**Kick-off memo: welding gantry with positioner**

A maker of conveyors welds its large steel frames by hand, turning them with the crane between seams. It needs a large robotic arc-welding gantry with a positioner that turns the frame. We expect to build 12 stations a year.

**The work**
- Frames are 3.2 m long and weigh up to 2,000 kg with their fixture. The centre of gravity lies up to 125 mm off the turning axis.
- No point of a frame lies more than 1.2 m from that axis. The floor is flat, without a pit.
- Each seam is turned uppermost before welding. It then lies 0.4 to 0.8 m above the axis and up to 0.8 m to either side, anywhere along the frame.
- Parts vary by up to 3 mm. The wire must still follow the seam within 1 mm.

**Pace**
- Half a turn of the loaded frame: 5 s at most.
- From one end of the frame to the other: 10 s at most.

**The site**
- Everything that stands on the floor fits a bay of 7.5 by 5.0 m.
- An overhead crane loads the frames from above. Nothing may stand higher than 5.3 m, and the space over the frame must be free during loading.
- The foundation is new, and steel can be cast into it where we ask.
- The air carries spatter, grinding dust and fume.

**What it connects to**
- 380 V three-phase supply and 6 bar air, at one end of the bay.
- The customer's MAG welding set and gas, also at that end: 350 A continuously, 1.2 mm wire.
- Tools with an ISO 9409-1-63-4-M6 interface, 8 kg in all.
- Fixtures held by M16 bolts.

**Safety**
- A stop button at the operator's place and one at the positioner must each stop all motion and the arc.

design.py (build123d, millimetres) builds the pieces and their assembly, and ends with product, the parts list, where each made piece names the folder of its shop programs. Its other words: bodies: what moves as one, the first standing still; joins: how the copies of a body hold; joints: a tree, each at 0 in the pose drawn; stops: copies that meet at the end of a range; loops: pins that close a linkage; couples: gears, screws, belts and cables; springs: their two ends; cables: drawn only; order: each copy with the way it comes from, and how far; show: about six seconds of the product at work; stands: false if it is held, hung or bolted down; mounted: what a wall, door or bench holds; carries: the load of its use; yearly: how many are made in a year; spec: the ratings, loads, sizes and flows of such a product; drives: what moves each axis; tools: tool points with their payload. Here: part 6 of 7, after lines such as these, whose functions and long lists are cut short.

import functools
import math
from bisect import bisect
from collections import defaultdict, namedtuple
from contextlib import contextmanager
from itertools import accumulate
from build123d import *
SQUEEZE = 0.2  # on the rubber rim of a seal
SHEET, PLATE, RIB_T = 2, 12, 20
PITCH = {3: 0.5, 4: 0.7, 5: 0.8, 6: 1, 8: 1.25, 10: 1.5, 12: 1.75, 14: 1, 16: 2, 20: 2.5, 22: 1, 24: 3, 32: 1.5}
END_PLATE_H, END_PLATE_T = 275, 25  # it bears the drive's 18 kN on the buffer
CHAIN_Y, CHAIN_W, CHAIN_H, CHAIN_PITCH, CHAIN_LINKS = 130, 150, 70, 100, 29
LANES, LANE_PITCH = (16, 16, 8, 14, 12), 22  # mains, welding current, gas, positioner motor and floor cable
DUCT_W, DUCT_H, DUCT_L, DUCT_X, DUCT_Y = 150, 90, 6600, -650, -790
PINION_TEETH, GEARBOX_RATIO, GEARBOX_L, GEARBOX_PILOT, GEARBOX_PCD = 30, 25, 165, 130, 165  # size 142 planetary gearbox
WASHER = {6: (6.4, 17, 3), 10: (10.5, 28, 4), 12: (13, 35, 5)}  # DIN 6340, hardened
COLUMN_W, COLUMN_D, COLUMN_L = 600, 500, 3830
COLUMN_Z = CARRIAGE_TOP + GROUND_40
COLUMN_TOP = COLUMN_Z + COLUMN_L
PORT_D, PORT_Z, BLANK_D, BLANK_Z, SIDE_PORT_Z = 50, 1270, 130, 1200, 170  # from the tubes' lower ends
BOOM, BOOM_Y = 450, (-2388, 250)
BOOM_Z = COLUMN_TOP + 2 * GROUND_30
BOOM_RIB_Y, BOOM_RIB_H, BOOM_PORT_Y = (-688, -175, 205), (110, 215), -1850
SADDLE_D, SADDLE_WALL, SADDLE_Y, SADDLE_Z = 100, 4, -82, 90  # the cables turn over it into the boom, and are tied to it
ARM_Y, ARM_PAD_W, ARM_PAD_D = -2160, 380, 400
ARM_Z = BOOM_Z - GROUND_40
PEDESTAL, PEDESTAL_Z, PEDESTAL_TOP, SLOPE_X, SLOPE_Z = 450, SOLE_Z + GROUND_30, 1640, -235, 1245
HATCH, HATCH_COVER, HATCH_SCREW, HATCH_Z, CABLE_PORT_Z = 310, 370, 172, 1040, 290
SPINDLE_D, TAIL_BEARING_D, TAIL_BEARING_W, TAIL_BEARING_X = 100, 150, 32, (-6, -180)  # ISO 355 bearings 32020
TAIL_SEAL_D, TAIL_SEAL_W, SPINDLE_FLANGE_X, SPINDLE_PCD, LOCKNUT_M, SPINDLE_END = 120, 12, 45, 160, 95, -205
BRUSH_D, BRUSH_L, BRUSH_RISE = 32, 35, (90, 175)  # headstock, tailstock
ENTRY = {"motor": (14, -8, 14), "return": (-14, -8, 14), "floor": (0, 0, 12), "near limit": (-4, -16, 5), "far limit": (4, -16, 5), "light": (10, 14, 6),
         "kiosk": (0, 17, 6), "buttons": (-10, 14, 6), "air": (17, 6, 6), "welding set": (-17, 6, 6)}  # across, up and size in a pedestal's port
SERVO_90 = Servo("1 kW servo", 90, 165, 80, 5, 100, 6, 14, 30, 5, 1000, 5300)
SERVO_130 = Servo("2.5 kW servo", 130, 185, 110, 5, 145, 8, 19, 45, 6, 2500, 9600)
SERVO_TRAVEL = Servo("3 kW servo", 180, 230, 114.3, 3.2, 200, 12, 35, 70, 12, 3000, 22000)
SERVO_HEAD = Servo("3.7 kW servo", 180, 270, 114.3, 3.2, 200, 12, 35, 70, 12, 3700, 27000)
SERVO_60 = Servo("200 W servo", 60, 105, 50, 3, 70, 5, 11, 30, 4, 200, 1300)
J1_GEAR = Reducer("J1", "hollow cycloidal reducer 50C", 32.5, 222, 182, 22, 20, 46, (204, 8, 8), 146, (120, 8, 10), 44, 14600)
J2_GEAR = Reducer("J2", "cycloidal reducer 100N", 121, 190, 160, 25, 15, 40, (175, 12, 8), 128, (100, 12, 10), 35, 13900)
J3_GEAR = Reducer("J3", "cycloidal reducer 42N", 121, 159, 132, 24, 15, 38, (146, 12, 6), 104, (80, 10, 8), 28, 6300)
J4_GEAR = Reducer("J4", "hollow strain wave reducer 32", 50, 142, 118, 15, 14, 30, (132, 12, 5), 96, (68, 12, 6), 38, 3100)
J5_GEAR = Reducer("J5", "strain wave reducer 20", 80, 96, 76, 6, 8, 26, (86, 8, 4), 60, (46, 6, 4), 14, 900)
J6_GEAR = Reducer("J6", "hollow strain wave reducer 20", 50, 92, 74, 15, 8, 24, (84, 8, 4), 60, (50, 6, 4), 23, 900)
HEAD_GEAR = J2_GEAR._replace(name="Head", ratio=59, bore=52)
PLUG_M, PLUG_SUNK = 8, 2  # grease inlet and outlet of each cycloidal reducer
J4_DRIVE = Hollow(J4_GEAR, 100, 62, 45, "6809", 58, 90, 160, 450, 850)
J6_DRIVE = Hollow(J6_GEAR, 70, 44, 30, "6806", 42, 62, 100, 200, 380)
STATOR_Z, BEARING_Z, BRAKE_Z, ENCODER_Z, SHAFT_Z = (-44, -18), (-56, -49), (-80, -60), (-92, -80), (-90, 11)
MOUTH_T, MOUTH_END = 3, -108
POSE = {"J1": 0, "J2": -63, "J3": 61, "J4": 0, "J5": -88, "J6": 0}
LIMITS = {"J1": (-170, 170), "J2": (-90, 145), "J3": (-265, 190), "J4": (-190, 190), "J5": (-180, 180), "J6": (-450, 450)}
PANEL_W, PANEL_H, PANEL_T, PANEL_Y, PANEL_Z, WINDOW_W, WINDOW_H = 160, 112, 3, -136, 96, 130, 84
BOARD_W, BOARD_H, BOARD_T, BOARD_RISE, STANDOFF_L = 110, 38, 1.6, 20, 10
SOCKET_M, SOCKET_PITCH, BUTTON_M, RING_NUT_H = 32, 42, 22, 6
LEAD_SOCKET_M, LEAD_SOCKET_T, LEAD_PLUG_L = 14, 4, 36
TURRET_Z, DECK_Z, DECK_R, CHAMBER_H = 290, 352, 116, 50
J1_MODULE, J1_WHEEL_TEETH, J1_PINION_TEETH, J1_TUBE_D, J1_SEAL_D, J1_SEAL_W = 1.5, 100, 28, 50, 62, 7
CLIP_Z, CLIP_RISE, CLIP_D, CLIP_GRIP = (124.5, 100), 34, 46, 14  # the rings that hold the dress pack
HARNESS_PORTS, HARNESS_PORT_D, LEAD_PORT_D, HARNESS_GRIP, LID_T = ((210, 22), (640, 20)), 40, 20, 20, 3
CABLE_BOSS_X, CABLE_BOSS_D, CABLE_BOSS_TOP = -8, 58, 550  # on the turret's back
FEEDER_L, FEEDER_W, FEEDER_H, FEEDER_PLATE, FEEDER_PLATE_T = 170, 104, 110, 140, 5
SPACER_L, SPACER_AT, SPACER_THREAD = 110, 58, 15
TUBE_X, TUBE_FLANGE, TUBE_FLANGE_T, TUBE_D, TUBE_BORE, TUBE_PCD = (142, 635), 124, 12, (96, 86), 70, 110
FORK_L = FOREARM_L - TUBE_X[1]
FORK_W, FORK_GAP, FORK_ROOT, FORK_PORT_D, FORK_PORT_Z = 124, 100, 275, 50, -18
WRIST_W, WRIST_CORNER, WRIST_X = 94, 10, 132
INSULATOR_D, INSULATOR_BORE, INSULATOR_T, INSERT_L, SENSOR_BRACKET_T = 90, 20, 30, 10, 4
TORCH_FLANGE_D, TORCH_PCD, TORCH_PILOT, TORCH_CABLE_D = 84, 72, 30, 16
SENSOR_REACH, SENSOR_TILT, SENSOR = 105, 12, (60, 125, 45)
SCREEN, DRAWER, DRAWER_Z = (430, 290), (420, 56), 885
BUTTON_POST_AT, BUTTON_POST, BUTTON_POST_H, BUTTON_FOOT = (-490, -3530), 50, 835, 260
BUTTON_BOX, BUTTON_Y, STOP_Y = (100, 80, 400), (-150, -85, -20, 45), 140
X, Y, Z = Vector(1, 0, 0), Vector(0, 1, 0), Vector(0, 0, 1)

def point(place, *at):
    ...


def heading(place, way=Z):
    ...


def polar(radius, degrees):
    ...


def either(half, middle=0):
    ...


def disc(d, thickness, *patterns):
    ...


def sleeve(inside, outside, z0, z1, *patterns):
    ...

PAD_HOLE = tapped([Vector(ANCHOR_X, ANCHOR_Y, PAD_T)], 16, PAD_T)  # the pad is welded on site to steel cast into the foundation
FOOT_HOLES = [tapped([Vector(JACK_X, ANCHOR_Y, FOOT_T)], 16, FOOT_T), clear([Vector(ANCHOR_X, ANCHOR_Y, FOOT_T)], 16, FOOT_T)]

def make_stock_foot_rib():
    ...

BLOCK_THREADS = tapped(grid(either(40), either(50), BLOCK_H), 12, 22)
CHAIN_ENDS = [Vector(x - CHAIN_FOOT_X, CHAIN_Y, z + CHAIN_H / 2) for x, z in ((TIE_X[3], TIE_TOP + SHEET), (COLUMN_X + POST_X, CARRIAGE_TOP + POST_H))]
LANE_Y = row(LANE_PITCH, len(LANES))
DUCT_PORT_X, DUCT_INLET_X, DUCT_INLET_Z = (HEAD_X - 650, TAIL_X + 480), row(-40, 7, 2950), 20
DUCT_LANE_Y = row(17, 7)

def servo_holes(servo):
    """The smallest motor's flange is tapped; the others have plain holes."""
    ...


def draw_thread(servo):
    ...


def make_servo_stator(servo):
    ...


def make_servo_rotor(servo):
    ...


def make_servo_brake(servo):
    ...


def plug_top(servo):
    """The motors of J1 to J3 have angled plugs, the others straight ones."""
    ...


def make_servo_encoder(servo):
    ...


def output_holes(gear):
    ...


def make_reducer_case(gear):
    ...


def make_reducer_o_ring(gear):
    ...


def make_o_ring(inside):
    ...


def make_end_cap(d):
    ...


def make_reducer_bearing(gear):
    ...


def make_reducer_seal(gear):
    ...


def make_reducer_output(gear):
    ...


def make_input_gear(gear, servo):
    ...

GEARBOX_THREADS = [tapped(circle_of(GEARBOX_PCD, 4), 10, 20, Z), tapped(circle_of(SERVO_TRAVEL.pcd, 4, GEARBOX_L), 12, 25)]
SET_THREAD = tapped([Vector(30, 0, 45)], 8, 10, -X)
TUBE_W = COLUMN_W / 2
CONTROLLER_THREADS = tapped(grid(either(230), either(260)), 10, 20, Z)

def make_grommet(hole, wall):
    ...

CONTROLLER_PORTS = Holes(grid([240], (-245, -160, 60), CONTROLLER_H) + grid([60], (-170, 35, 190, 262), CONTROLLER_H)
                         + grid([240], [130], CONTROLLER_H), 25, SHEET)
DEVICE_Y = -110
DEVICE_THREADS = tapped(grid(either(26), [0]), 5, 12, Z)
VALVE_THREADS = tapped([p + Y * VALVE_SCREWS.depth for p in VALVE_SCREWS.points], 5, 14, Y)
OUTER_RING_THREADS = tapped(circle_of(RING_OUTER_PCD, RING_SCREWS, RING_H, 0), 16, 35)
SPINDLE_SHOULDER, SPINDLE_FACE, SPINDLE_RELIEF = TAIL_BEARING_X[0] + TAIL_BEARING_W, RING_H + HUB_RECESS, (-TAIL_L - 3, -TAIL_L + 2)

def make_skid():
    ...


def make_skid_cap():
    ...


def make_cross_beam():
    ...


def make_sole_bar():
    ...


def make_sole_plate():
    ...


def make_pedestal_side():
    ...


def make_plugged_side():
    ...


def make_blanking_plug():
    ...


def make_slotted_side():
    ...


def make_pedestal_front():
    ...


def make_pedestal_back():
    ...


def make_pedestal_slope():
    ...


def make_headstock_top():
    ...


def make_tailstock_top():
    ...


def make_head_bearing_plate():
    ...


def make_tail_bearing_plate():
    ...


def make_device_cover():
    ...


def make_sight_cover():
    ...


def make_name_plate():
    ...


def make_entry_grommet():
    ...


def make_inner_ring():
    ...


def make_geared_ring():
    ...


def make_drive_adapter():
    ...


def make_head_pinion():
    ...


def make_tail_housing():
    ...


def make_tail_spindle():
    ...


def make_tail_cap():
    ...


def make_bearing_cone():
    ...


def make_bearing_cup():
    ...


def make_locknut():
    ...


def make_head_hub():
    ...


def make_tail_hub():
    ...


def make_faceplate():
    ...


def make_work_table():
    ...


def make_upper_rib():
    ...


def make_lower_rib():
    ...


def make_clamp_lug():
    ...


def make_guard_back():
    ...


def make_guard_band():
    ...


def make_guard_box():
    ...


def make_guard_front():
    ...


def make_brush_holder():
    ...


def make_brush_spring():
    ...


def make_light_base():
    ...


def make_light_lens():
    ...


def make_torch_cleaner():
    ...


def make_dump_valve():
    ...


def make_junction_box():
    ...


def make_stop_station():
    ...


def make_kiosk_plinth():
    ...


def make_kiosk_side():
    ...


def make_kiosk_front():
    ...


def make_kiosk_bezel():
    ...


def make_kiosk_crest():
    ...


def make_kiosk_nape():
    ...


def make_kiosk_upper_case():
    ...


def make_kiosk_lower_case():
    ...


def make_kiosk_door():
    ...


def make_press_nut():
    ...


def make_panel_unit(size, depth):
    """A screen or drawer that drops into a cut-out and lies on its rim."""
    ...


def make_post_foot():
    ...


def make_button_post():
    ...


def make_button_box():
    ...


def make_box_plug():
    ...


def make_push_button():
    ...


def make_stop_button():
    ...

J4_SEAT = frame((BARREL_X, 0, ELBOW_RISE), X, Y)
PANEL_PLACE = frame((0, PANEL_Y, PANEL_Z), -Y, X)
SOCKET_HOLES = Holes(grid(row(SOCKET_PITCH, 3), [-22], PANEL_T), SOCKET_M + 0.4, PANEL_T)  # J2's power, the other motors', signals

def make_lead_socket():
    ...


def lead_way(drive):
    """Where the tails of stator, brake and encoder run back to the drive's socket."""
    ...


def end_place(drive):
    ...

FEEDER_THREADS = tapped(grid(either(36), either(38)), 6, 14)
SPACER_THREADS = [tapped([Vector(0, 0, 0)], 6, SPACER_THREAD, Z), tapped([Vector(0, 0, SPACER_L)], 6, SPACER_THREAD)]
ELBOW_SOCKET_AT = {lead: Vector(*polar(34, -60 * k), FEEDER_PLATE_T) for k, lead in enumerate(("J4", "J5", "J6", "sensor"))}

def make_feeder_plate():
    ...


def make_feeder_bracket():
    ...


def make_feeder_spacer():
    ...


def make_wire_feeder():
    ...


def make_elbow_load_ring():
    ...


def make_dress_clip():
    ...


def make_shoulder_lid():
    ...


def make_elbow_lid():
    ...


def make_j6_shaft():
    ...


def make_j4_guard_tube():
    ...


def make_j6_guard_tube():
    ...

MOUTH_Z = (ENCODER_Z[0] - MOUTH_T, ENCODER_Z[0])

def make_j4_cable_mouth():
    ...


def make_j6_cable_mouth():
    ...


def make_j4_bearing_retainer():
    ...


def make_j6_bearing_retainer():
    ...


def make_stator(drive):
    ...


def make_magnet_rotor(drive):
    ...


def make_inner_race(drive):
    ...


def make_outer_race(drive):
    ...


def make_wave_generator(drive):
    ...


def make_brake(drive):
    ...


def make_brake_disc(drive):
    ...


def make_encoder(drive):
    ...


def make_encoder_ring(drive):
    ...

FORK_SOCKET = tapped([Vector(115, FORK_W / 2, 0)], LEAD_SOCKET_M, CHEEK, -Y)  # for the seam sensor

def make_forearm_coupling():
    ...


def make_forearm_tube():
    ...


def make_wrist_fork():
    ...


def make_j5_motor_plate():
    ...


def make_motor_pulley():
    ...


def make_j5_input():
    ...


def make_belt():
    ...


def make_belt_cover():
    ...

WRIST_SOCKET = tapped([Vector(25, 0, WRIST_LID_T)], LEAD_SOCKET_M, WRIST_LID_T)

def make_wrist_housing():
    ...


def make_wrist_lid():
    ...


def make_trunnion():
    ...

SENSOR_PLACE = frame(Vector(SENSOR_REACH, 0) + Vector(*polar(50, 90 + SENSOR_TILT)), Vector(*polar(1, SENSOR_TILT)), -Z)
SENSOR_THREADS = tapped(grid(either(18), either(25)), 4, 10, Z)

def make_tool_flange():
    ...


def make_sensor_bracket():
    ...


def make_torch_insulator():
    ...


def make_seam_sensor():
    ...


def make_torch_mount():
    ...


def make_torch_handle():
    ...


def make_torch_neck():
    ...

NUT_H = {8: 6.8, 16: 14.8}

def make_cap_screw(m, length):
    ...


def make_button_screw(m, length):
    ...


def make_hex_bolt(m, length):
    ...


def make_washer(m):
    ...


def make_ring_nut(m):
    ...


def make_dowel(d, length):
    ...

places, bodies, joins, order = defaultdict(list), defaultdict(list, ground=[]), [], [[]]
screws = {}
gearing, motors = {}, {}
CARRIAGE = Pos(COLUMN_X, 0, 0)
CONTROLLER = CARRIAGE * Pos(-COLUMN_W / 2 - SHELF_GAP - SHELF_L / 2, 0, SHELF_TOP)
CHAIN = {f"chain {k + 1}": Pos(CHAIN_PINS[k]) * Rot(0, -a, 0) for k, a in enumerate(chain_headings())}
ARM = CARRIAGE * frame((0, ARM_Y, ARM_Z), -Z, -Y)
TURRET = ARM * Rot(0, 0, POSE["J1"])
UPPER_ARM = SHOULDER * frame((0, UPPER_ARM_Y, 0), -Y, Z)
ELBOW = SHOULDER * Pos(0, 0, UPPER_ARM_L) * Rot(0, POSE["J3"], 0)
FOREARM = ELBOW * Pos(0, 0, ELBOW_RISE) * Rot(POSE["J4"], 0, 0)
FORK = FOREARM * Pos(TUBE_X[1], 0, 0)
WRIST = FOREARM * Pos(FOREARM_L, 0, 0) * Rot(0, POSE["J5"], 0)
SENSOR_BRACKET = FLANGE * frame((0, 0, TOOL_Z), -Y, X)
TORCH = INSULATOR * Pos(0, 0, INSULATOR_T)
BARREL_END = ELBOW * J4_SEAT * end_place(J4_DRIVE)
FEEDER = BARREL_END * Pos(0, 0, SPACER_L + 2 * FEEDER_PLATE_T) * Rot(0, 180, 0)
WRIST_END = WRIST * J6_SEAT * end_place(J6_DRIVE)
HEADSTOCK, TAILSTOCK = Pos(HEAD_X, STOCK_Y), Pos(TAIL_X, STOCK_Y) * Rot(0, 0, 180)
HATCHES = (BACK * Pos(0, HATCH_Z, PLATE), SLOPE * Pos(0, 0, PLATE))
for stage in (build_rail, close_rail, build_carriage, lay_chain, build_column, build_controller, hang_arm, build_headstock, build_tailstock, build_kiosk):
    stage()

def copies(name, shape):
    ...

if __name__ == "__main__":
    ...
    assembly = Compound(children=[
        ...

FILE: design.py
        *copies("J4 bearing retainer", make_j4_bearing_retainer()),  # J4 bearing retainer
        *copies("Bearing 6809 inner", make_inner_race(J4_DRIVE)),  # Bearing 6809 inner
        *copies("Bearing 6809 outer", make_outer_race(J4_DRIVE)),  # Bearing 6809 outer
        *copies("J4 stator", make_stator(J4_DRIVE)),  # J4 stator
        *copies("J4 reducer output", make_reducer_output(J4_GEAR)),  # J4 reducer output
        *copies("J4 wave generator", make_wave_generator(J4_DRIVE)),  # J4 wave generator
        *copies("J4 reducer case", make_reducer_case(J4_GEAR)),  # J4 reducer case
        *copies("J4 oil seal", make_reducer_seal(J4_GEAR)),  # J4 oil seal
        *copies("J4 main bearing", make_reducer_bearing(J4_GEAR)),  # J4 main bearing
        *copies("J4 O-ring", make_reducer_o_ring(J4_GEAR)),  # J4 O-ring
        *copies("J4 input bearing inner", make_inner_race(J4_DRIVE)),  # J4 input bearing inner
        *copies("J4 input bearing outer", make_outer_race(J4_DRIVE)),  # J4 input bearing outer
        *copies("Cap screw M5x25", make_cap_screw(5, 25)),  # Cap screw M5x25
        *copies("Dowel 4x8", make_dowel(4, 8)),  # Dowel 4x8
        *copies("J4 brake disc", make_brake_disc(J4_DRIVE)),  # J4 brake disc
        *copies("J4 brake", make_brake(J4_DRIVE)),  # J4 brake
        *copies("J4 encoder ring", make_encoder_ring(J4_DRIVE)),  # J4 encoder ring
        *copies("J4 encoder", make_encoder(J4_DRIVE)),  # J4 encoder
        *copies("J4 cable mouth", make_j4_cable_mouth()),  # J4 cable mouth
        *copies("Cap screw M3x50", make_cap_screw(3, 50)),  # Cap screw M3x50
        *copies("Feeder plate", make_feeder_plate()),  # Feeder plate
        *copies("Grommet 24x5", make_grommet(24, 5)),  # Grommet 24x5
        *copies("Lead socket", make_lead_socket()),  # Lead socket
        *copies("Feeder spacer", make_feeder_spacer()),  # Feeder spacer
        *copies("Elbow load ring", make_elbow_load_ring()),  # Elbow load ring
        *copies("Shoulder lid", make_shoulder_lid()),  # Shoulder lid
        *copies("Cap screw M4x10", make_cap_screw(4, 10)),  # Cap screw M4x10
        *copies("Elbow lid", make_elbow_lid()),  # Elbow lid
        *copies("Forearm coupling", make_forearm_coupling()),  # Forearm coupling
        *copies("J4 guard tube", make_j4_guard_tube()),  # J4 guard tube
        *copies("Dowel 6x20", make_dowel(6, 20)),  # Dowel 6x20
        *copies("Forearm tube", make_forearm_tube()),  # Forearm tube
        *copies("Wrist fork", make_wrist_fork()),  # Wrist fork
        *copies("Wrist housing", make_wrist_housing()),  # Wrist housing
        *copies("J6 shaft", make_j6_shaft()),  # J6 shaft
        *copies("J6 magnet rotor", make_magnet_rotor(J6_DRIVE)),  # J6 magnet rotor
        *copies("J6 bearing retainer", make_j6_bearing_retainer()),  # J6 bearing retainer
        *copies("Bearing 6806 inner", make_inner_race(J6_DRIVE)),  # Bearing 6806 inner
        *copies("Bearing 6806 outer", make_outer_race(J6_DRIVE)),  # Bearing 6806 outer
        *copies("J6 stator", make_stator(J6_DRIVE)),  # J6 stator
        *copies("J6 reducer output", make_reducer_output(J6_GEAR)),  # J6 reducer output
        *copies("J6 wave generator", make_wave_generator(J6_DRIVE)),  # J6 wave generator
        *copies("J6 reducer case", make_reducer_case(J6_GEAR)),  # J6 reducer case
        *copies("J6 oil seal", make_reducer_seal(J6_GEAR)),  # J6 oil seal
        *copies("J6 main bearing", make_reducer_bearing(J6_GEAR)),  # J6 main bearing
        *copies("J6 O-ring", make_reducer_o_ring(J6_GEAR)),  # J6 O-ring
        *copies("J6 input bearing inner", make_inner_race(J6_DRIVE)),  # J6 input bearing inner
        *copies("J6 input bearing outer", make_outer_race(J6_DRIVE)),  # J6 input bearing outer
        *copies("Cap screw M4x16", make_cap_screw(4, 16)),  # Cap screw M4x16
        *copies("J6 brake disc", make_brake_disc(J6_DRIVE)),  # J6 brake disc
        *copies("J6 brake", make_brake(J6_DRIVE)),  # J6 brake
        *copies("J6 encoder ring", make_encoder_ring(J6_DRIVE)),  # J6 encoder ring
        *copies("J6 encoder", make_encoder(J6_DRIVE)),  # J6 encoder
        *copies("J6 cable mouth", make_j6_cable_mouth()),  # J6 cable mouth
        *copies("Wrist lid", make_wrist_lid()),  # Wrist lid
        *copies("J5 reducer output", make_reducer_output(J5_GEAR)),  # J5 reducer output
        *copies("J5 wave generator", make_j5_input()),  # J5 wave generator
        *copies("J5 reducer case", make_reducer_case(J5_GEAR)),  # J5 reducer case
        *copies("J5 oil seal", make_reducer_seal(J5_GEAR)),  # J5 oil seal
        *copies("J5 main bearing", make_reducer_bearing(J5_GEAR)),  # J5 main bearing
        *copies("Trunnion", make_trunnion()),  # Trunnion
        *copies("200 W servo stator", make_servo_stator(SERVO_60)),  # 200 W servo stator
        *copies("200 W servo rotor", make_servo_rotor(SERVO_60)),  # 200 W servo rotor
        *copies("200 W servo brake", make_servo_brake(SERVO_60)),  # 200 W servo brake
        *copies("200 W servo encoder", make_servo_encoder(SERVO_60)),  # 200 W servo encoder
        *copies("J5 motor plate", make_j5_motor_plate()),  # J5 motor plate
        *copies("Cap screw M5x10", make_cap_screw(5, 10)),  # Cap screw M5x10
        *copies("Cap screw M4x12", make_cap_screw(4, 12)),  # Cap screw M4x12
        *copies("Pulley", make_motor_pulley()),  # Pulley
        *copies("Belt", make_belt()),  # Belt
        *copies("Belt cover", make_belt_cover()),  # Belt cover
        *copies("Tool flange", make_tool_flange()),  # Tool flange
        *copies("J6 guard tube", make_j6_guard_tube()),  # J6 guard tube
        *copies("Cap screw M16x50", make_cap_screw(16, 50)),  # Cap screw M16x50
        *copies("Dress clip", make_dress_clip()),  # Dress clip
        *copies("Wire feeder", make_wire_feeder()),  # Wire feeder
        *copies("Feeder bracket", make_feeder_bracket()),  # Feeder bracket
        *copies("Sensor bracket", make_sensor_bracket()),  # Sensor bracket
        *copies("Seam sensor", make_seam_sensor()),  # Seam sensor
        *copies("Torch insulator", make_torch_insulator()),  # Torch insulator
        *copies("Threaded insert", sleeve(5, 8, -INSERT_L, 0)),  # Threaded insert
        *copies("Dowel 5x16", make_dowel(5, 16)),  # Dowel 5x16
        *copies("Washer M6", make_washer(6)),  # Washer M6
        *copies("Torch mount", make_torch_mount()),  # Torch mount
        *copies("Torch handle", make_torch_handle()),  # Torch handle
        *copies("Torch neck", make_torch_neck()),  # Torch neck
        *copies("Skid", make_skid()),  # Skid
        *copies("Cross beam", make_cross_beam()),  # Cross beam
        *copies("Skid cap", make_skid_cap()),  # Skid cap
        *copies("Sole bar", make_sole_bar()),  # Sole bar
        *copies("Stock foot rib", make_stock_foot_rib()),  # Stock foot rib
        *copies("Sole plate", make_sole_plate()),  # Sole plate
        *copies("Plugged side", make_plugged_side()),  # Plugged side
        *copies("Pedestal side", make_pedestal_side()),  # Pedestal side
        *copies("Pedestal front", make_pedestal_front()),  # Pedestal front
        *copies("Head bearing plate", make_head_bearing_plate()),  # Head bearing plate
        *copies("Pedestal back", make_pedestal_back()),  # Pedestal back
        *copies("Pedestal slope", make_pedestal_slope()),  # Pedestal slope
        *copies("Headstock top", make_headstock_top()),  # Headstock top
        *copies("Cap screw M16x45", make_cap_screw(16, 45)),  # Cap screw M16x45
        *copies("Entry grommet", make_entry_grommet()),  # Entry grommet
        *copies("Drive adapter", make_drive_adapter()),  # Drive adapter
        *copies("Head reducer output", make_reducer_output(HEAD_GEAR)),  # Head reducer output
        *copies("Head input gear", make_input_gear(HEAD_GEAR, SERVO_HEAD)),  # Head input gear
        *copies("Head reducer case", make_reducer_case(HEAD_GEAR)),  # Head reducer case
        *copies("Head oil seal", make_reducer_seal(HEAD_GEAR)),  # Head oil seal
        *copies("Head main bearing", make_reducer_bearing(HEAD_GEAR)),  # Head main bearing
        *copies("Head O-ring", make_reducer_o_ring(HEAD_GEAR)),  # Head O-ring
        *copies("O-ring 115x2", make_o_ring(115)),  # O-ring 115x2
        *copies("3.7 kW servo stator", make_servo_stator(SERVO_HEAD)),  # 3.7 kW servo stator
        *copies("3.7 kW servo rotor", make_servo_rotor(SERVO_HEAD)),  # 3.7 kW servo rotor
        *copies("3.7 kW servo brake", make_servo_brake(SERVO_HEAD)),  # 3.7 kW servo brake
        *copies("3.7 kW servo encoder", make_servo_encoder(SERVO_HEAD)),  # 3.7 kW servo encoder
        *copies("Cap screw M12x35", make_cap_screw(12, 35)),  # Cap screw M12x35
        *copies("End cap 52", make_end_cap(52)),  # End cap 52
        *copies("Head pinion", make_head_pinion()),  # Head pinion
        *copies("Cap screw M10x50", make_cap_screw(10, 50)),  # Cap screw M10x50
        *copies("Washer M10", make_washer(10)),  # Washer M10
        *copies("Cap screw M10x65", make_cap_screw(10, 65)),  # Cap screw M10x65
        *copies("Guard back", make_guard_back()),  # Guard back
        *copies("Guard band", make_guard_band()),  # Guard band
        *copies("Guard box", make_guard_box()),  # Guard box
        *copies("Guard front", make_guard_front()),  # Guard front
        *copies("Dowel 12x30", make_dowel(12, 30)),  # Dowel 12x30
        *copies("Inner slewing ring", make_inner_ring()),  # Inner slewing ring
        *copies("Geared slewing ring", make_geared_ring()),  # Geared slewing ring
        *copies("Cap screw M16x70", make_cap_screw(16, 70)),  # Cap screw M16x70
        *copies("Head hub", make_head_hub()),  # Head hub
        *copies("Cap screw M16x55", make_cap_screw(16, 55)),  # Cap screw M16x55
        *copies("Brush holder", make_brush_holder()),  # Brush holder
        *copies("Brush spring", make_brush_spring()),  # Brush spring
        *copies("Earth brush", disc(BRUSH_D - 0.2, BRUSH_L)),  # Earth brush
        *copies("Dowel 20x40", make_dowel(20, 40)),  # Dowel 20x40
        *copies("Faceplate", make_faceplate()),  # Faceplate
        *copies("Work table", make_work_table()),  # Work table
        *copies("Upper rib", make_upper_rib()),  # Upper rib
        *copies("Lower rib", make_lower_rib()),  # Lower rib
        *copies("Clamp lug", make_clamp_lug()),  # Clamp lug
        *copies("Cap screw M20x55", make_cap_screw(20, 55)),  # Cap screw M20x55
        *copies("Hex bolt M16x130", make_hex_bolt(16, 130)),  # Hex bolt M16x130
        *copies("Device cover", make_device_cover()),  # Device cover
        *copies("Junction box", make_junction_box()),  # Junction box
        *copies("Stop station", make_stop_station()),  # Stop station
        *copies("Sight cover", make_sight_cover()),  # Sight cover
        *copies("Torch cleaner", make_torch_cleaner()),  # Torch cleaner
        *copies("Dump valve", make_dump_valve()),  # Dump valve
        *copies("Cap screw M5x40", make_cap_screw(5, 40)),  # Cap screw M5x40
        *copies("Blanking plug", make_blanking_plug()),  # Blanking plug
        *copies("Slotted side", make_slotted_side()),  # Slotted side
        *copies("Tail bearing plate", make_tail_bearing_plate()),  # Tail bearing plate
        *copies("Tailstock top", make_tailstock_top()),  # Tailstock top
        *copies("Tail housing", make_tail_housing()),  # Tail housing
        *copies("Bearing cone", make_bearing_cone()),  # Bearing cone
        *copies("Bearing cup", make_bearing_cup()),  # Bearing cup
        *copies("Spindle seal", sleeve(TAIL_SEAL_D, TAIL_BEARING_D + SQUEEZE, 0, TAIL_SEAL_W)),  # Spindle seal
        *copies("Tail spindle", make_tail_spindle()),  # Tail spindle
        *copies("Locknut", make_locknut()),  # Locknut
        *copies("Tail cap", make_tail_cap()),  # Tail cap
        *copies("Cap screw M6x45", make_cap_screw(6, 45)),  # Cap screw M6x45
        *copies("Cap screw M12x45", make_cap_screw(12, 45)),  # Cap screw M12x45
        *copies("Tail hub", make_tail_hub()),  # Tail hub
        *copies("Name plate", make_name_plate()),  # Name plate
        *copies("Button screw M4x8", make_button_screw(4, 8)),  # Button screw M4x8
        *copies("Cap screw M10x12", make_cap_screw(10, 12)),  # Cap screw M10x12
        *copies("Light base", make_light_base()),  # Light base
        *copies("Green lens", make_light_lens()),  # Green lens
        *copies("Amber lens", make_light_lens()),  # Amber lens
        *copies("Red lens", make_light_lens()),  # Red lens
        *copies("Kiosk plinth", make_kiosk_plinth()),  # Kiosk plinth
        *copies("Kiosk side", make_kiosk_side()),  # Kiosk side
        *copies("Kiosk upper case", make_kiosk_upper_case()),  # Kiosk upper case
        *copies("Kiosk nape", make_kiosk_nape()),  # Kiosk nape
        *copies("Kiosk front", make_kiosk_front()),  # Kiosk front
        *copies("Press nut", make_press_nut()),  # Press nut
        *copies("Kiosk lower case", make_kiosk_lower_case()),  # Kiosk lower case
        *copies("Kiosk bezel", make_kiosk_bezel()),  # Kiosk bezel
        *copies("Kiosk crest", make_kiosk_crest()),  # Kiosk crest
        *copies("Grommet 24x2", make_grommet(24, 2)),  # Grommet 24x2
        *copies("Keyboard drawer", make_panel_unit(DRAWER, 200)),  # Keyboard drawer
        *copies("Kiosk door", make_kiosk_door()),  # Kiosk door
        *copies("Touch screen", make_panel_unit(SCREEN, 55)),  # Touch screen
        *copies("Post foot", make_post_foot()),  # Post foot
        *copies("Button post", make_button_post()),  # Button post
        *copies("Button box", make_button_box()),  # Button box
        *copies("Push button", make_push_button()),  # Push button
        *copies("Stop button", make_stop_button()),  # Stop button
        *copies("Ring nut M22", make_ring_nut(BUTTON_M)),  # Ring nut M22
        *copies("Grommet 20x3", make_grommet(20, 3)),  # Grommet 20x3
        *copies("Box plug", make_box_plug()),  # Box plug
    ])


# ================================================================ product
STEEL, SHEET_STEEL, LIGHT_BAR, LIGHT_SHEET, LIGHT_CAST = "mild steel S235", "steel DC01", "aluminium 6061-T6", "aluminium 5052-H32", "aluminium A356"
BLUE, ORANGE, YELLOW, CREAM, WHITE, CHARCOAL = (f"#{colour} paint" for colour in ("0e6fa3", "e8591c", "ecbe12", "dedbd0", "e6e8e8", "35373a"))


def made(material, finish, *names, **more):
    return {name: {"folder": name.lower().replace(" ", "_"), "material": material, "finish": finish, **more} for name in names}


def threads_of(*patterns):
    return [{"male": False, "d": h.screw, "pitch": PITCH[h.screw], "from": p, "to": p + h.way * h.thread} for h in patterns if h.thread for p in h.points]


def bought(what, finish, grams, *patterns, **more):
    threads = threads_of(*patterns)
    return {"bought": what, "finish": finish, "grams": round(grams), **({"threads": threads} if threads else {}), **more}


def thread(d, pitch, z0, z1, male=True):
    return [{"male": male, "d": d, "pitch": pitch, "from": [0, 0, z0], "to": [0, 0, z1]}]


def servo_pieces(servo):
    what = f"AC servo motor 200 V {servo.watts} W, {servo.side} flange, with shaft seal, 24 V spring-applied brake and absolute encoder"
    return {f"{servo.name} stator": bought(what, "black paint", 0.58 * servo.grams, servo_holes(servo)),
            f"{servo.name} rotor": bought(what, "steel", 0.24 * servo.grams, draw_thread(servo)),
            f"{servo.name} brake": bought(what, "dark grey paint", 0.15 * servo.grams),
            f"{servo.name} encoder": bought(what, "#c0281e plastic", 0.03 * servo.grams)}


def reducer_pieces(gear, driver, *patterns, more=()):
    what = f"{gear.kind}, {gear.ratio}:1, with its main bearings and seals"
    return {f"{gear.name} reducer case": bought(what, "blackened steel", 0.34 * gear.grams),
            f"{gear.name} reducer output": bought(what, "steel", 0.55 * gear.grams, output_holes(gear)),
            f"{gear.name} main bearing": bought(what, "chrome", 0.025 * gear.grams),
            f"{gear.name} oil seal": bought(what, "black rubber", 0.002 * gear.grams),
            **{name: {"bought": what, "finish": "black rubber", "material": "rubber NBR"} for name in places if name == f"{gear.name} O-ring"},
            f"{gear.name} {driver}": bought(what, "steel", 0.018 * gear.grams, *patterns),
            **{f"{gear.name} {part}": bought(what, "steel", grams) for part, grams in more}}


def hollow_drive_pieces(drive):
    axis, motor = drive.gear.name, f"frameless servo motor {drive.stator} x 26, 200 V {drive.watts} W"
    brake, encoder = f"hollow spring-applied brake {drive.brake}, 24 V 6 W", f"hollow absolute encoder {drive.brake}, 5 V"
    return {f"{axis} stator": bought(motor, "copper", 0.75 * drive.grams), f"{axis} magnet rotor": bought(motor, "steel", 0.25 * drive.grams),
            f"{axis} brake": bought(brake, "blackened steel", 0.6 * drive.grams), f"{axis} brake disc": bought(brake, "steel", 0.1 * drive.grams),
            f"{axis} encoder": bought(encoder, "#1d6b3a plastic", 40), f"{axis} encoder ring": bought(encoder, "steel", 20)}


GUIDE, RACK_SET, GEARBOX = "profile linear guide size 45 with flanged blocks", "hardened rack and ground pinion set, module 3", f"planetary gearbox size 142, {GEARBOX_RATIO}:1"
ROBOT_CONTROLLER, SLEWING_RING = "robot controller 380 V 12 kVA with two auxiliary axes and pendant", "slewing bearing 011.25.355 with outer teeth"
WELDING_TORCH, STACK_LIGHT = "robot MAG torch 350 A with collision sensor and endless swivel", "stack light 70, 24 V 5 W"
PIECES = {
    **made(STEEL, BLUE, "Floor pad", threads=threads_of(PAD_HOLE)),
    **made(STEEL, BLUE, "Foot", threads=threads_of(*FOOT_HOLES)),
    **made(STEEL, BLUE, "Rail foot rib", "Stock foot rib", "Rail beam", "Cross tie", "Chain tie", "Front guide seat", "Rear guide seat", "Rail end plate",
           "Carriage plate", "Carriage rib", "Striker", "Jack block", "Chain post", "Drive plate", "Column foot", "Left column tube", "Right column tube",
           "Column head",
           "Foot gusset", "Head gusset", "Boom flange", "Boom tube", "Boom cap", "Boom rib", "Arm pad", "Side arm", "Blanking cover", "Shelf back",
           "Shelf bracket", "Shelf", "Boom hatch frame", "Boom cover", "Cable saddle", "Plugged side",
           "Skid", "Skid cap", "Cross beam", "Sole bar", "Sole plate", "Pedestal side", "Slotted side", "Pedestal front", "Pedestal back", "Pedestal slope",
           "Headstock top", "Tailstock top", "Head bearing plate", "Tail bearing plate", "Hatch cover", "Device cover"),
    **made(SHEET_STEEL, BLUE, "Rail cover", "Chain tray", "Hood half", "Hood end"),
    **made(STEEL, ORANGE, "Faceplate", "Work table", "Upper rib", "Lower rib", "Clamp lug"),
    **made(STEEL, "blackened steel", "Head hub", "Tail hub"),
    **made(STEEL, "steel", "Datum bar"),
    **made(SHEET_STEEL, CREAM, "Guard back", "Guard band", "Guard box", "Guard front"),
    **made("steel C45", "blackened steel", "Drive adapter", "Tail housing", "Tool flange", "J4 shaft", "J6 shaft"),
    **made("steel C45", YELLOW, "Trunnion"),
    **made(STEEL, "blackened steel", "J4 bearing retainer", "J6 bearing retainer"),
    **made("wear steel 450 HB", "blackened steel", "Shoulder load ring", "Elbow load ring"),
    **made("alloy steel 42CrMo4", "steel", "Head pinion"),
    **made("alloy steel 42CrMo4", "steel", "Tail spindle", threads=thread(LOCKNUT_M, 2, SPINDLE_END, SPINDLE_RELIEF[0])),
    **made("brass C260", "brass", "Sight cover", "Name plate"),
    **made("phenolic laminate", "#6b4226 plastic", "Brush holder", "J4 guard tube", "J6 guard tube"),
    **made("phenolic laminate", "black plastic", "Torch insulator"),
    **made("spring steel", "steel", "Brush spring"),
    **made(SHEET_STEEL, WHITE, "Kiosk side", "Kiosk front", "Kiosk nape", "Kiosk upper case", "Kiosk lower case"),
    **made(SHEET_STEEL, CHARCOAL, "Kiosk bezel", "Kiosk crest"),
    **made(STEEL, WHITE, "Kiosk plinth", "Kiosk door", "Post foot", "Button post", "Button box"),
    **made("cast iron", CHARCOAL, "Arm base"),
    **made("cast iron", YELLOW, "Turret"),
    **made(STEEL, CHARCOAL, "Connector panel", "Feeder plate"),
    **made(LIGHT_CAST, YELLOW, "Upper arm", "Elbow", "Wrist fork"),
    **made(LIGHT_BAR, YELLOW, "Forearm coupling", "Forearm tube"),
    **made(LIGHT_BAR, "aluminium", "Wrist housing", "Tail cap", "J4 cable mouth", "J6 cable mouth"),
    **made(LIGHT_SHEET, YELLOW, "Shoulder lid", "Elbow lid"),
    **made(LIGHT_SHEET, "aluminium", "Wrist lid", "J5 motor plate", "Sensor bracket"),
    **made(LIGHT_SHEET, CHARCOAL, "Feeder bracket"),
    **made("PA12", "#ecbe12 plastic", "Shoulder cap", "Elbow cap"),
    **made("ASA", "#ecbe12 plastic", "Belt cover"),

    **made("FR4", "green", "Brake board"),
    **{name: piece for servo in (SERVO_TRAVEL, SERVO_HEAD, SERVO_130, SERVO_90, SERVO_60) for name, piece in servo_pieces(servo).items()},
    **reducer_pieces(J1_GEAR, "centre gear", more=[("centre gear", 1700), ("gear bearing inner", 22), ("gear bearing outer", 30), ("circlip", 10)]),
    **reducer_pieces(J2_GEAR, "input gear"), **reducer_pieces(J3_GEAR, "input gear"), **reducer_pieces(HEAD_GEAR, "input gear"),
    **reducer_pieces(J4_GEAR, "wave generator", more=[("input bearing inner", 14), ("input bearing outer", 26)]),
    **reducer_pieces(J5_GEAR, "wave generator", draw_thread(SERVO_60)),
    **reducer_pieces(J6_GEAR, "wave generator", more=[("input bearing inner", 9), ("input bearing outer", 17)]),
    **hollow_drive_pieces(J4_DRIVE), **hollow_drive_pieces(J6_DRIVE), **screws,
    **{name: {"bought": f"ISO2338 {name.split()[1]}"} for name in places if name.startswith("Dowel")},
    **{f"Washer M{m}": bought(f"hardened washer DIN 6340 M{m}", "blackened steel", grams) for m, grams in zip(WASHER, (5, 17, 33))},
    **{f"Nut M{m}": {"bought": f"ISO4032 M{m}"} for m in NUT_H},
    **{f"Ring nut M{m}": bought(f"ring nut M{m} x {PITCH[m]}", "zinc steel", m / 2, threads=thread(m, PITCH[m], 0, -RING_NUT_H, False))
       for m in (BUTTON_M, SOCKET_M)},
    "Press nut": bought("serrated press-in nut M4", "zinc steel", 1, threads=thread(4, PITCH[4], -0.2, -SHEET - 2.4, False)),
    "Grease plug": bought("sealing plug M8 with hexagon socket", "zinc steel", 2, threads=thread(PLUG_M, PITCH[PLUG_M], 0, -PLUG_M)),
    **{name: {"bought": f"{name}, NBR 70", "finish": "black rubber", "material": "rubber NBR"} for name in places if name.startswith("O-ring")},
    **{name: bought(f"gearbox {name.lower()} x 7", "black rubber", 12, material="rubber NBR") for name in places if name.startswith("End cap")},
    "Earth lug": bought("ring lug M8 for 16 mm2", "copper", 7),
    "Anchor stud": {"bought": "ROD M16x70", "finish": "brass"},
    **{f"Bearing {drive.bearing} {ring}": bought(f"sealed ball bearing {drive.bearing}, {drive.shaft} x {drive.bearing_d} x 7", "steel", share * drive.shaft)
       for drive in (J4_DRIVE, J6_DRIVE) for ring, share in (("inner", 0.3), ("outer", 0.57))},
    "Bearing cone": bought("tapered roller bearing 32020", "steel", 1300), "Bearing cup": bought("tapered roller bearing 32020", "steel", 600),
    "Locknut": bought("bearing locknut KMK19 with locking insert", "steel", 700, threads=thread(LOCKNUT_M, 2, 0, 20, False)),
    "Spindle seal": bought("shaft seal 120 x 150 x 12", "black rubber", 90, material="rubber NBR"),
    "Tube seal": bought(f"shaft seal {J1_TUBE_D} x {J1_SEAL_D} x {J1_SEAL_W}", "black rubber", 10, material="rubber NBR"),
    "Bedding": bought("epoxy chocking resin for machine guideways", "dark grey plastic", 11400, material="resin"),
    "Guide": bought(GUIDE, "steel", 57000), "Guide block": bought(GUIDE, "steel", 2800, BLOCK_THREADS),
    "Rack": bought(RACK_SET, "blackened steel", 26000), "Travel pinion": bought(RACK_SET, "steel", 1500),
    "Gearbox case": bought(GEARBOX, "dark grey paint", 11000, *GEARBOX_THREADS), "Gearbox output": bought(GEARBOX, "steel", 5000),
    "Gearbox input": bought(GEARBOX, "steel", 1500, SET_THREAD),
    "J1 pinion": bought("ground input pinion for the 50C, module 1.5, 28 teeth", "steel", 170),
    "Pulley": bought("toothed pulley HTD 24-5M-09", "aluminium", 35), "Belt": bought("toothed belt HTD 635-5M-09", "black rubber", 24, material="rubber CR"),
    "Inner slewing ring": bought(SLEWING_RING, "blackened steel", 21000), "Geared slewing ring": bought(SLEWING_RING, "steel", 30000, OUTER_RING_THREADS),
    "Earth brush": bought("copper-graphite earth brush 32 x 35, 400 A", "copper", 160),
    "Buffer": bought("rubber buffer 100 x 100 with M12 stud", "black rubber", 900, material="rubber NR", threads=thread(12, PITCH[12], 0, -END_PLATE_T)),
    "Limit switch": bought("inductive limit switch 24 V", "#e07b1a plastic", 120),
    **dict.fromkeys(("Chain bracket", "Chain cable clamp", "Inner chain link", "Outer chain link"),
                    bought("drag chain 70 x 150, pitch 100", "black plastic", 220, material="PA6-GF30")),
    "Floor duct": bought("galvanised cable trunking 150 x 90", "zinc steel", 36000),
    **{name: {"bought": f"open {name.lower()}", "finish": "black rubber", "material": "rubber EPDM"} for name in places if name.startswith("Grommet")},
    "Entry grommet": bought("slit multi-hole grommet 50 with strain relief", "black rubber", 50, material="rubber EPDM"),
    "Harness grommet": bought("slit ribbed cable grommet 40 x 20", "black rubber", 6, material="rubber EPDM"),
    "Lead grommet": bought("slit ribbed cable grommet 20 x 20", "black rubber", 3, material="rubber EPDM"),
    "Wire spool": bought("enclosed spool holder with drag brake and 15 kg of 1.2 mm wire", "black plastic", 18000),
    "Dress clip": bought("push-mount conduit clip 46", "black plastic", 18, material="PA6"),
    "Eye bolt": bought("eye bolt DIN 580 M10", "zinc steel", 110, threads=thread(10, PITCH[10], 0, -17)),
    "Spring balancer": bought("spring balancer 3 to 5 kg with hook and hose clamp", "#e58a17 paint", 3600),
    "Controller cabinet": bought(ROBOT_CONTROLLER, "#55575a paint", 52000, CONTROLLER_THREADS),
    "Controller door": bought(ROBOT_CONTROLLER, "#d9d3b8 paint", 10000),
    "Teach pendant": bought(ROBOT_CONTROLLER, "black plastic", 1000), "Transformer": bought(ROBOT_CONTROLLER, "copper", 45000),
    "Cable gland": bought(ROBOT_CONTROLLER, "black plastic", 18), "Process relay": bought(ROBOT_CONTROLLER, "#ecbe12 plastic", 700),
    "Six-axis amplifier": bought(ROBOT_CONTROLLER, "aluminium", 8000), "Auxiliary amplifier": bought(ROBOT_CONTROLLER, "#ecbe12 plastic", 3000),
    "Processor board": bought(ROBOT_CONTROLLER, "#1d6b3a plastic", 600), "Safety board": bought(ROBOT_CONTROLLER, "#1d6b3a plastic", 500),
    "Base socket": bought("keyed round socket M32 with its plug, 250 V, 25 A a contact", "zinc steel", 170, threads=thread(SOCKET_M, PITCH[SOCKET_M], 0, -10)),
    "J2 socket": bought("keyed four-pole power socket M32 with its plug, 500 V 46 A", "zinc steel", 180, threads=thread(SOCKET_M, PITCH[SOCKET_M], 0, -10)),
    "Lead socket": bought("keyed M12 hybrid socket with its plug, 250 V 12 A", "zinc steel", 45,
                          threads=thread(LEAD_SOCKET_M, PITCH[LEAD_SOCKET_M], 0, -LEAD_SOCKET_T)),
    "Feeder spacer": bought("hexagon spacer M6 x 110", "aluminium", 42, *SPACER_THREADS),
    "Threaded insert": bought("screw-in thread insert M5 in M8 x 10", "brass", 2,
                              threads=thread(8, PITCH[8], 0, -INSERT_L) + thread(5, PITCH[5], 0, -INSERT_L, False)),
    "Standoff": bought("hexagon spacer M3 x 10", "brass", 2, threads=thread(3, PITCH[3], 0, STANDOFF_L, False)),
    "Wire feeder": bought("four-roll wire feeder with gas valve, 24 V 100 W", "#17707c paint", 4500, FEEDER_THREADS),
    "Seam sensor": bought("laser seam sensor 24 V 6 W", "dark grey paint", 550, SENSOR_THREADS),
    "Torch mount": bought(WELDING_TORCH, "aluminium", 800), "Torch handle": bought(WELDING_TORCH, "copper", 450),
    "Torch neck": bought(WELDING_TORCH, "blackened steel", 450),
    "Torch cleaner": bought("torch cleaner with wire cutter, 24 V and compressed air", "aluminium", 9000, VALVE_THREADS),
    "Dump valve": bought("flanged safety dump valve, vents when dead, 24 V 4 W", "#1c3f8f paint", 700),
    "Blanking plug": bought("closed grommet 24x12", "black rubber", 6, material="rubber EPDM"),
    "Junction box": bought("junction box 200 x 290 with terminals", BLUE, 1800, DEVICE_THREADS),
    "Stop station": bought("emergency stop station, two channels, 24 V", "#ecbe12 plastic", 220, DEVICE_THREADS),
    "Light base": bought(STACK_LIGHT, "white plastic", 250), "Green lens": bought(STACK_LIGHT, "#12a07a plastic", 80),
    "Amber lens": bought(STACK_LIGHT, "#f08a14 plastic", 80), "Red lens": bought(STACK_LIGHT, "#d0242c plastic", 80),
    "Touch screen": bought("panel PC with 19 inch touch screen, 24 V 40 W", "#70756f plastic", 5000), "Keyboard drawer": bought("keyboard drawer", WHITE, 2500),
    "Push button": bought("push button M22, 24 V", "black plastic", 35, threads=thread(BUTTON_M, PITCH[BUTTON_M], 0, -12)),
    "Stop button": bought("emergency stop button M22, two channels, 24 V", "#d0242c plastic", 60, threads=thread(BUTTON_M, PITCH[BUTTON_M], 0, -12)),
    "Box plug": bought("tube plug 100 x 80", "white plastic", 45, material="LDPE"),
}


def hinge(name, on, moves, place, way=Z, **more):
    return {"name": name, "type": "hinge", "on": on, "moves": moves, "at": place.position, "axis": heading(place, way), **more}


def arm_axis(name, on, moves, place, way):
    # The bare arm's range: the controller's zones keep the elbow off the boom, the forearm off the shoulder and the torch off the fork
    return hinge(name, on, moves, place, way, range=[limit - POSE[name] for limit in LIMITS[name]])


def geared(follows, drive, ratio, between, **more):
    return {"follows": follows, "drive": drive, "ratio": ratio, "between": between, **more}


def drive(joint, motor, rated, peak, speed):
    return {"joint": joint, "by": motors[motor], "rated": rated, "peak": peak, "speed": speed, "brake": True}


# ---------------------------------------------------------------- cables, laid along corners
def via(on, place, *corners, shift=(0, 0, 0)):
    return [(on, point(place, Vector(*corner) + Vector(*shift))) for corner in corners]


def cable(d, corners, bend=None, finish="black rubber"):
    """Each corner is rounded over this length of its legs, or over half of a shorter leg."""
    through, bend = [], bend or 6 * d
    for k, ((on, start), (to, end)) in enumerate(zip(corners, corners[1:])):
        way, first, last = (end - start).normalized(), k == 0, k == len(corners) - 2
        reach = min(bend, (end - start).length / (1 if first or last else 2))
        leave, arrive = start + way * reach * (not first), end - way * reach * (not last)
        through += [[on, leave, way]] * (first or (arrive - leave).length > 1) + [[to, arrive, way]] * (not first or (arrive - leave).length > 1)
    return {"d": d, "finish": finish, "through": through}


def laced(corners, offset):
    """The corners of a lead that lies in a bundle, and sets out at this offset from its middle."""
    ways, out = [(b - a).normalized() for (_, a), (_, b) in zip(corners, corners[1:])], []
    for (on, at), before, after in zip(corners, ways[:1] + ways, ways + ways[-1:]):
        mitre = (before + after).normalized()
        out.append((on, at + offset - before * (offset.dot(mitre) / before.dot(mitre))))
        offset = offset - mitre * (2 * offset.dot(mitre))
    return out


def floor(*corners):
    return via("ground", Location(), *corners)


def from_module(port):
    """From a unit in the controller up through its port: the amplifiers are plugged from above, the others from the front."""
    x, y, z = CONTROLLER_PORTS.points[port]
    face, level = {3: (123, 125), 4: (243, 170), 5: (243, 170), 6: (243, 170)}.get(port, (x, 480))
    return via("carriage", CONTROLLER, *dict.fromkeys([(face, y, level), (x, y, level)]), (x, y, z + 120))


def round_column(lane):
    """From the controller behind the column to its right side."""
    side, back, level = COLUMN_W / 2 + 30, COLUMN_D / 2 + 40, 950 + 25 * lane
    return via("carriage", CARRIAGE, (-side, back - 20 * lane, 1300), (-side, back, level), (side + 18 * lane, back, level))


def up_column(side, port, shift):
    """Up one tube of the column, over the saddle, along the boom and out of a port in its side."""
    x, y, z, over = side * TUBE_W / 2, BOOM_PORT_Y + 45 * port, BOOM_Z + BOOM / 2 - 100, BOOM_Z + SADDLE_Z + SADDLE_D / 2 + 30
    return via("carriage", CARRIAGE, (x, 0, COLUMN_TOP - 300), (x, 0, over), (x, -300, over), (x, y + 300, z), (x, y, z), (BOOM / 2 + 90, y, z), shift=(0, *shift))


def down_chain(lane):
    """From the carriage through the drag chain and under the front beam into the floor duct."""
    y = CHAIN_Y + LANE_Y[lane]
    links = [corner for link, place in CHAIN.items() for corner in via(link, place, (CHAIN_PITCH, LANE_Y[lane], 0))]
    return links[::-1] + floor((CHAIN_ENDS[0].X, y, CHAIN_ENDS[0].Z), (DUCT_INLET_X[lane], y, CHAIN_ENDS[0].Z),
                               (DUCT_INLET_X[lane], y, DUCT_INLET_Z)) + into_duct(lane)


def into_duct(lane):
    return floor((DUCT_INLET_X[lane], DUCT_Y + DUCT_LANE_Y[lane], DUCT_INLET_Z))


def to_chain(lane):
    x, y = COLUMN_W / 2 + 30 + 18 * lane, CHAIN_Y + LANE_Y[lane]
    return round_column(lane) + via("carriage", CARRIAGE, (x, y, 800), (x, y, CHAIN_ENDS[1].Z)) + down_chain(lane)


def duct_end(y, z=DUCT_INLET_Z):
    return floor((DUCT_X, DUCT_Y + y, z))


def out_of_duct(stock, across, up):
    x = DUCT_PORT_X[stock is TAILSTOCK] + across
    return floor((x, DUCT_Y, DUCT_H / 2 + up), (x, DUCT_Y - 200, DUCT_H / 2 + up), (x + 2 * up, DUCT_Y - 400, 10))


def into_stock(stock, lead):
    """Out of the duct, over the floor and through the port in a pedestal's back."""
    across, up, _ = ENTRY[lead]
    return (out_of_duct(stock, across, up)
            + via("ground", stock, (-PEDESTAL - 200 + 2 * up, across, 10), (-PEDESTAL - 130 - up, across, CABLE_PORT_Z + up),
                  (100 - PEDESTAL - up, across, CABLE_PORT_Z + up)))


def to_junction(across, up):
    return via("ground", HEADSTOCK * HATCHES[0], (0, DEVICE_Y, -70), (0, DEVICE_Y, LID_T), shift=(-0.6 * across, 0.6 * up, 0))


def from_junction(lead):
    return (into_stock(HEADSTOCK, lead) + to_junction(*ENTRY[lead][:2]))[::-1]


def from_lug(copy, on="ground"):
    return via(on, places["Earth lug"][copy], (0, -24, SHEET), (0, -50, 30))


def to_feeder(shift):
    """The dress pack: from the boom down the outside of the upper arm, with a loop at the shoulder and one at the elbow."""
    return (via("carriage", CARRIAGE * Pos(BOOM / 2 + shift, ARM_Y, ARM_Z), (110, 200, -520), (110, -300, -520), (80, -300, -300))
            + via("upper arm", UPPER_ARM, (-60, 0, 165), *[(x + dx, y, z + CLIP_RISE) for (x, y), z in zip(HARNESS_PORTS, CLIP_Z) for dx in either(90)],
                  shift=(0, shift, 0))
            + via("elbow", FEEDER, (-235, -70, 130), (-130, 190, -150), (-50, 150, -300), (-32, 0, -300), (-32, 0, -FEEDER_L), shift=(0, shift, 0)))


def welding_supply(lane, shift):
    """From the duct's end through the chain and up the column's right tube."""
    y, z = CHAIN_Y + LANE_Y[lane], COLUMN_Z + SIDE_PORT_Z
    return (duct_end(DUCT_LANE_Y[lane]) + down_chain(lane)[::-1] + via("carriage", CARRIAGE, (530, y, CHAIN_ENDS[1].Z))
            + via("carriage", CARRIAGE, (440, CHAIN_Y, z), (TUBE_W / 2, CHAIN_Y, z), shift=(0, *shift)) + up_column(1, 1, shift))


def arm_supply(port, shift):
    """From the controller up the column's left tube."""
    x, z, start = -COLUMN_W / 2 - 42, COLUMN_Z + SIDE_PORT_Z, from_module(port)
    return (start + via("carriage", CARRIAGE, (x, shift[0], start[-1][1].Z)) + via("carriage", CARRIAGE, (x, 0, z), (-TUBE_W / 2, 0, z), shift=(0, *shift))
            + up_column(-1, -1, shift))


def harness(lead, corners):
    """One of the arm's seven leads, from its socket in the base along this many corners of the trunk."""
    _, socket, radius, angle = LEADS[lead]
    u, v = polar(radius, angle)
    return (via("carriage", ARM * PANEL_PLACE * Pos(SOCKET_HOLES.points[socket]), (0, 0, -16), (0, 0, -70), shift=(0.8 * u, -0.8 * v, 0))
            + laced(TRUNK, heading(ARM, Vector(u, v)))[:corners])


def to_elbow_socket(lead):
    at = ELBOW_SOCKET_AT[lead]
    return harness(lead, len(TRUNK)) + via("elbow", BARREL_END, at + Z * (LEAD_PLUG_L + 40), at + Z * LEAD_PLUG_L)


def through_j4(lead, angle):
    """From its socket at the elbow through the guard tube, beside the torch cable, to the fork."""
    at, (y, z) = ELBOW_SOCKET_AT[lead], polar(11.5, angle)
    return (via("elbow", BARREL_END, at - Z * LEAD_SOCKET_T, at - Z * 18) + via("elbow", ELBOW * J4_SEAT, (y, z, MOUTH_END - 4))
            + via("forearm", FOREARM, (TUBE_X[0] + 40, y, z), (TUBE_X[0] + 140, 1.8 * y, 1.8 * z)) + via("forearm", FORK, (20, 1.8 * y, 1.8 * z)))


def tails(drive, seat, socket, on):
    """The cores from a frameless drive's socket to its encoder, brake and stator."""
    stations = [(MOUTH_Z[0] - drive.length) / 2] * (drive is J4_DRIVE) + [STATOR_Z[0]]
    return via(on, seat * end_place(drive), socket - Z * LEAD_SOCKET_T + X * 1.5) + via(on, seat, *[(*lead_way(drive), z) for z in stations])


def to_servo(servo, on, reach, way=X, copy=0):
    end = plug_top(servo) + (way - X) * 7
    return via(on, places[f"{servo.name} stator"][copy], end + way * reach, end)


RED_HOSE, GREY_HOSE, EARTH_LEAD = "#b3303a plastic", "#45474a plastic", "#b5b52a plastic"
BALANCER, HOSE_EYE = places["Spring balancer"][0], places["Eye bolt"][1]
BUTTON_Z = BUTTON_POST_H + BUTTON_BOX[1] - 35
# Hybrid leads with power, brake and encoder cores: diameter, socket in the base, and radius and angle in the bundle
LEADS = {"J1": (11, 1, 11.5, 161), "J2": (14, 0, 11.5, 90), "J3": (11, 1, 11.5, 223), "J4": (9, 1, 11.5, 281), "J5": (9, 1, 11.5, 332), "J6": (9, 1, 11.5, 24),
         "sensor": (6, 2, 0, 0)}
# The bundle's way: through J1 and the turret, in a loop to the upper arm, along it, and in a loop round the elbow.
TRUNK = (via("carriage", ARM, (0, 0, PANEL_Z)) + via("turret", TURRET, (0, 0, DECK_Z + 8), (CABLE_BOSS_X, 0, DECK_Z + 60), (CABLE_BOSS_X, 0, CABLE_BOSS_TOP + 65),
                                                     (-260, 0, CABLE_BOSS_TOP + 95), (-280, 0, CABLE_BOSS_TOP - 25))
         + via("upper arm", UPPER_ARM, (*HARNESS_PORTS[0], -80), (*HARNESS_PORTS[0], 80), (*HARNESS_PORTS[1], 72), (*HARNESS_PORTS[1], -65))
         + via("elbow", ELBOW, (85, -70, -290), (-65, 60, -320), (-150, 45, -120), (-150, 0, 20)))
ELBOW_LOOP = [("upper arm", TRUNK[-5][1] + (TRUNK[-4][1] - TRUNK[-5][1]) * 0.25), *TRUNK[-4:]]
# The torch cable and J6's lead cross the axis of J5 in the open fork. Their bow holds the 55 mm more that they need at 130 degrees either way.
BOW = [(FORK_ROOT + 30, 0, -28), (FORK_L - 110, 0, -76), (FORK_L - 3, 0, -86)]
TORCH_CABLE = cable(TORCH_CABLE_D, via("elbow", FEEDER, (0, 0, 10), (0, 0, SPACER_L + 10)) + via("elbow", ELBOW * J4_SEAT, (0, 4, MOUTH_END))
                    + via("forearm", FORK, (20, 0, 4), (145, 0, -28), *BOW) + via("wrist", WRIST, (20, 0, 0), (WRIST_X, 0, 0)) + via("flange", TORCH, (0, 0, 20)))
SENSOR_LOOP = (via("forearm", FORK, FORK_SOCKET.points[0] + Y * LEAD_PLUG_L, FORK_SOCKET.points[0] + Y * 100, (145, 125, 400), (305, 95, 400), (345, 190, 40))
               + via("flange", SENSOR_BRACKET * SENSOR_PLACE, (0, -190, 22), (0, -SENSOR[1] / 2, 22)))  # it winds round the wrist as J6 turns
ARM_LEADS = [
    ("J1", harness("J1", 4) + to_servo(SERVO_90, "turret", 106, -Z)),
    ("J2", harness("J2", 2) + via("turret", TURRET, (0, 10, 438), (-2, 90, 452)) + to_servo(SERVO_130, "turret", 58, Y)),
    ("J3", harness("J3", len(TRUNK)) + via("elbow", ELBOW, (-130, 0, 108), (48, 0, 108), (48, 18, 34)) + to_servo(SERVO_90, "elbow", 40, -Y, 1)),
    *[(lead, to_elbow_socket(lead)) for lead in ELBOW_SOCKET_AT],
    ("J5", through_j4("J5", 185) + to_servo(SERVO_60, "forearm", 60)),
    ("J6", through_j4("J6", 235) + via("forearm", FORK, (125, -14, -28), *[Vector(corner) - Y * y for corner, y in zip(BOW, (14, 20, WRIST_SOCKET.points[0].X))])
     + via("wrist", WRIST_END, WRIST_SOCKET.points[0] + Z * LEAD_PLUG_L)),
    ("sensor", through_j4("sensor", 320) + via("forearm", FORK, FORK_SOCKET.points[0] - Y * 42, FORK_SOCKET.points[0] - Y * LEAD_SOCKET_T)),
    ("sensor", SENSOR_LOOP),
]
CABLES = [
    # mains, travel motor, positioner motor, floor cable
    cable(16, from_module(3) + to_chain(0) + duct_end(DUCT_LANE_Y[0])),
    cable(14, from_module(0) + round_column(1) + via("carriage", CARRIAGE, (350, -117, 900), (350, -117, 742),
                                                     (680, -117, 742)) + to_servo(SERVO_TRAVEL, "carriage", 62)),
    cable(14, from_module(1) + to_chain(3) + into_stock(HEADSTOCK, "motor") + via("ground", HEADSTOCK, (-320, 150, 600)) + to_servo(SERVO_HEAD, "ground", 80)),
    cable(12, from_module(4) + to_chain(4) + from_junction("floor")[::-1]),
    # the arm's power and signal cables, the feeder's lead
    *[cable(d, arm_supply(port, shift) + via("carriage", socket, (0, 0, 130), (0, 0, 40)), 56)
      for d, port, shift, socket in zip((14, 16, 12), (2, 7, 5), ((-7, 9), (-9, -7), (7, -7)), places["J2 socket"] + places["Base socket"])],
    cable(8, arm_supply(6, (7, 8)) + to_feeder(-14), 60),
    # welding current, gas, wire conduit, torch cable and the two returns
    cable(LANES[1], welding_supply(1, (-9, 0)) + to_feeder(0), 120),
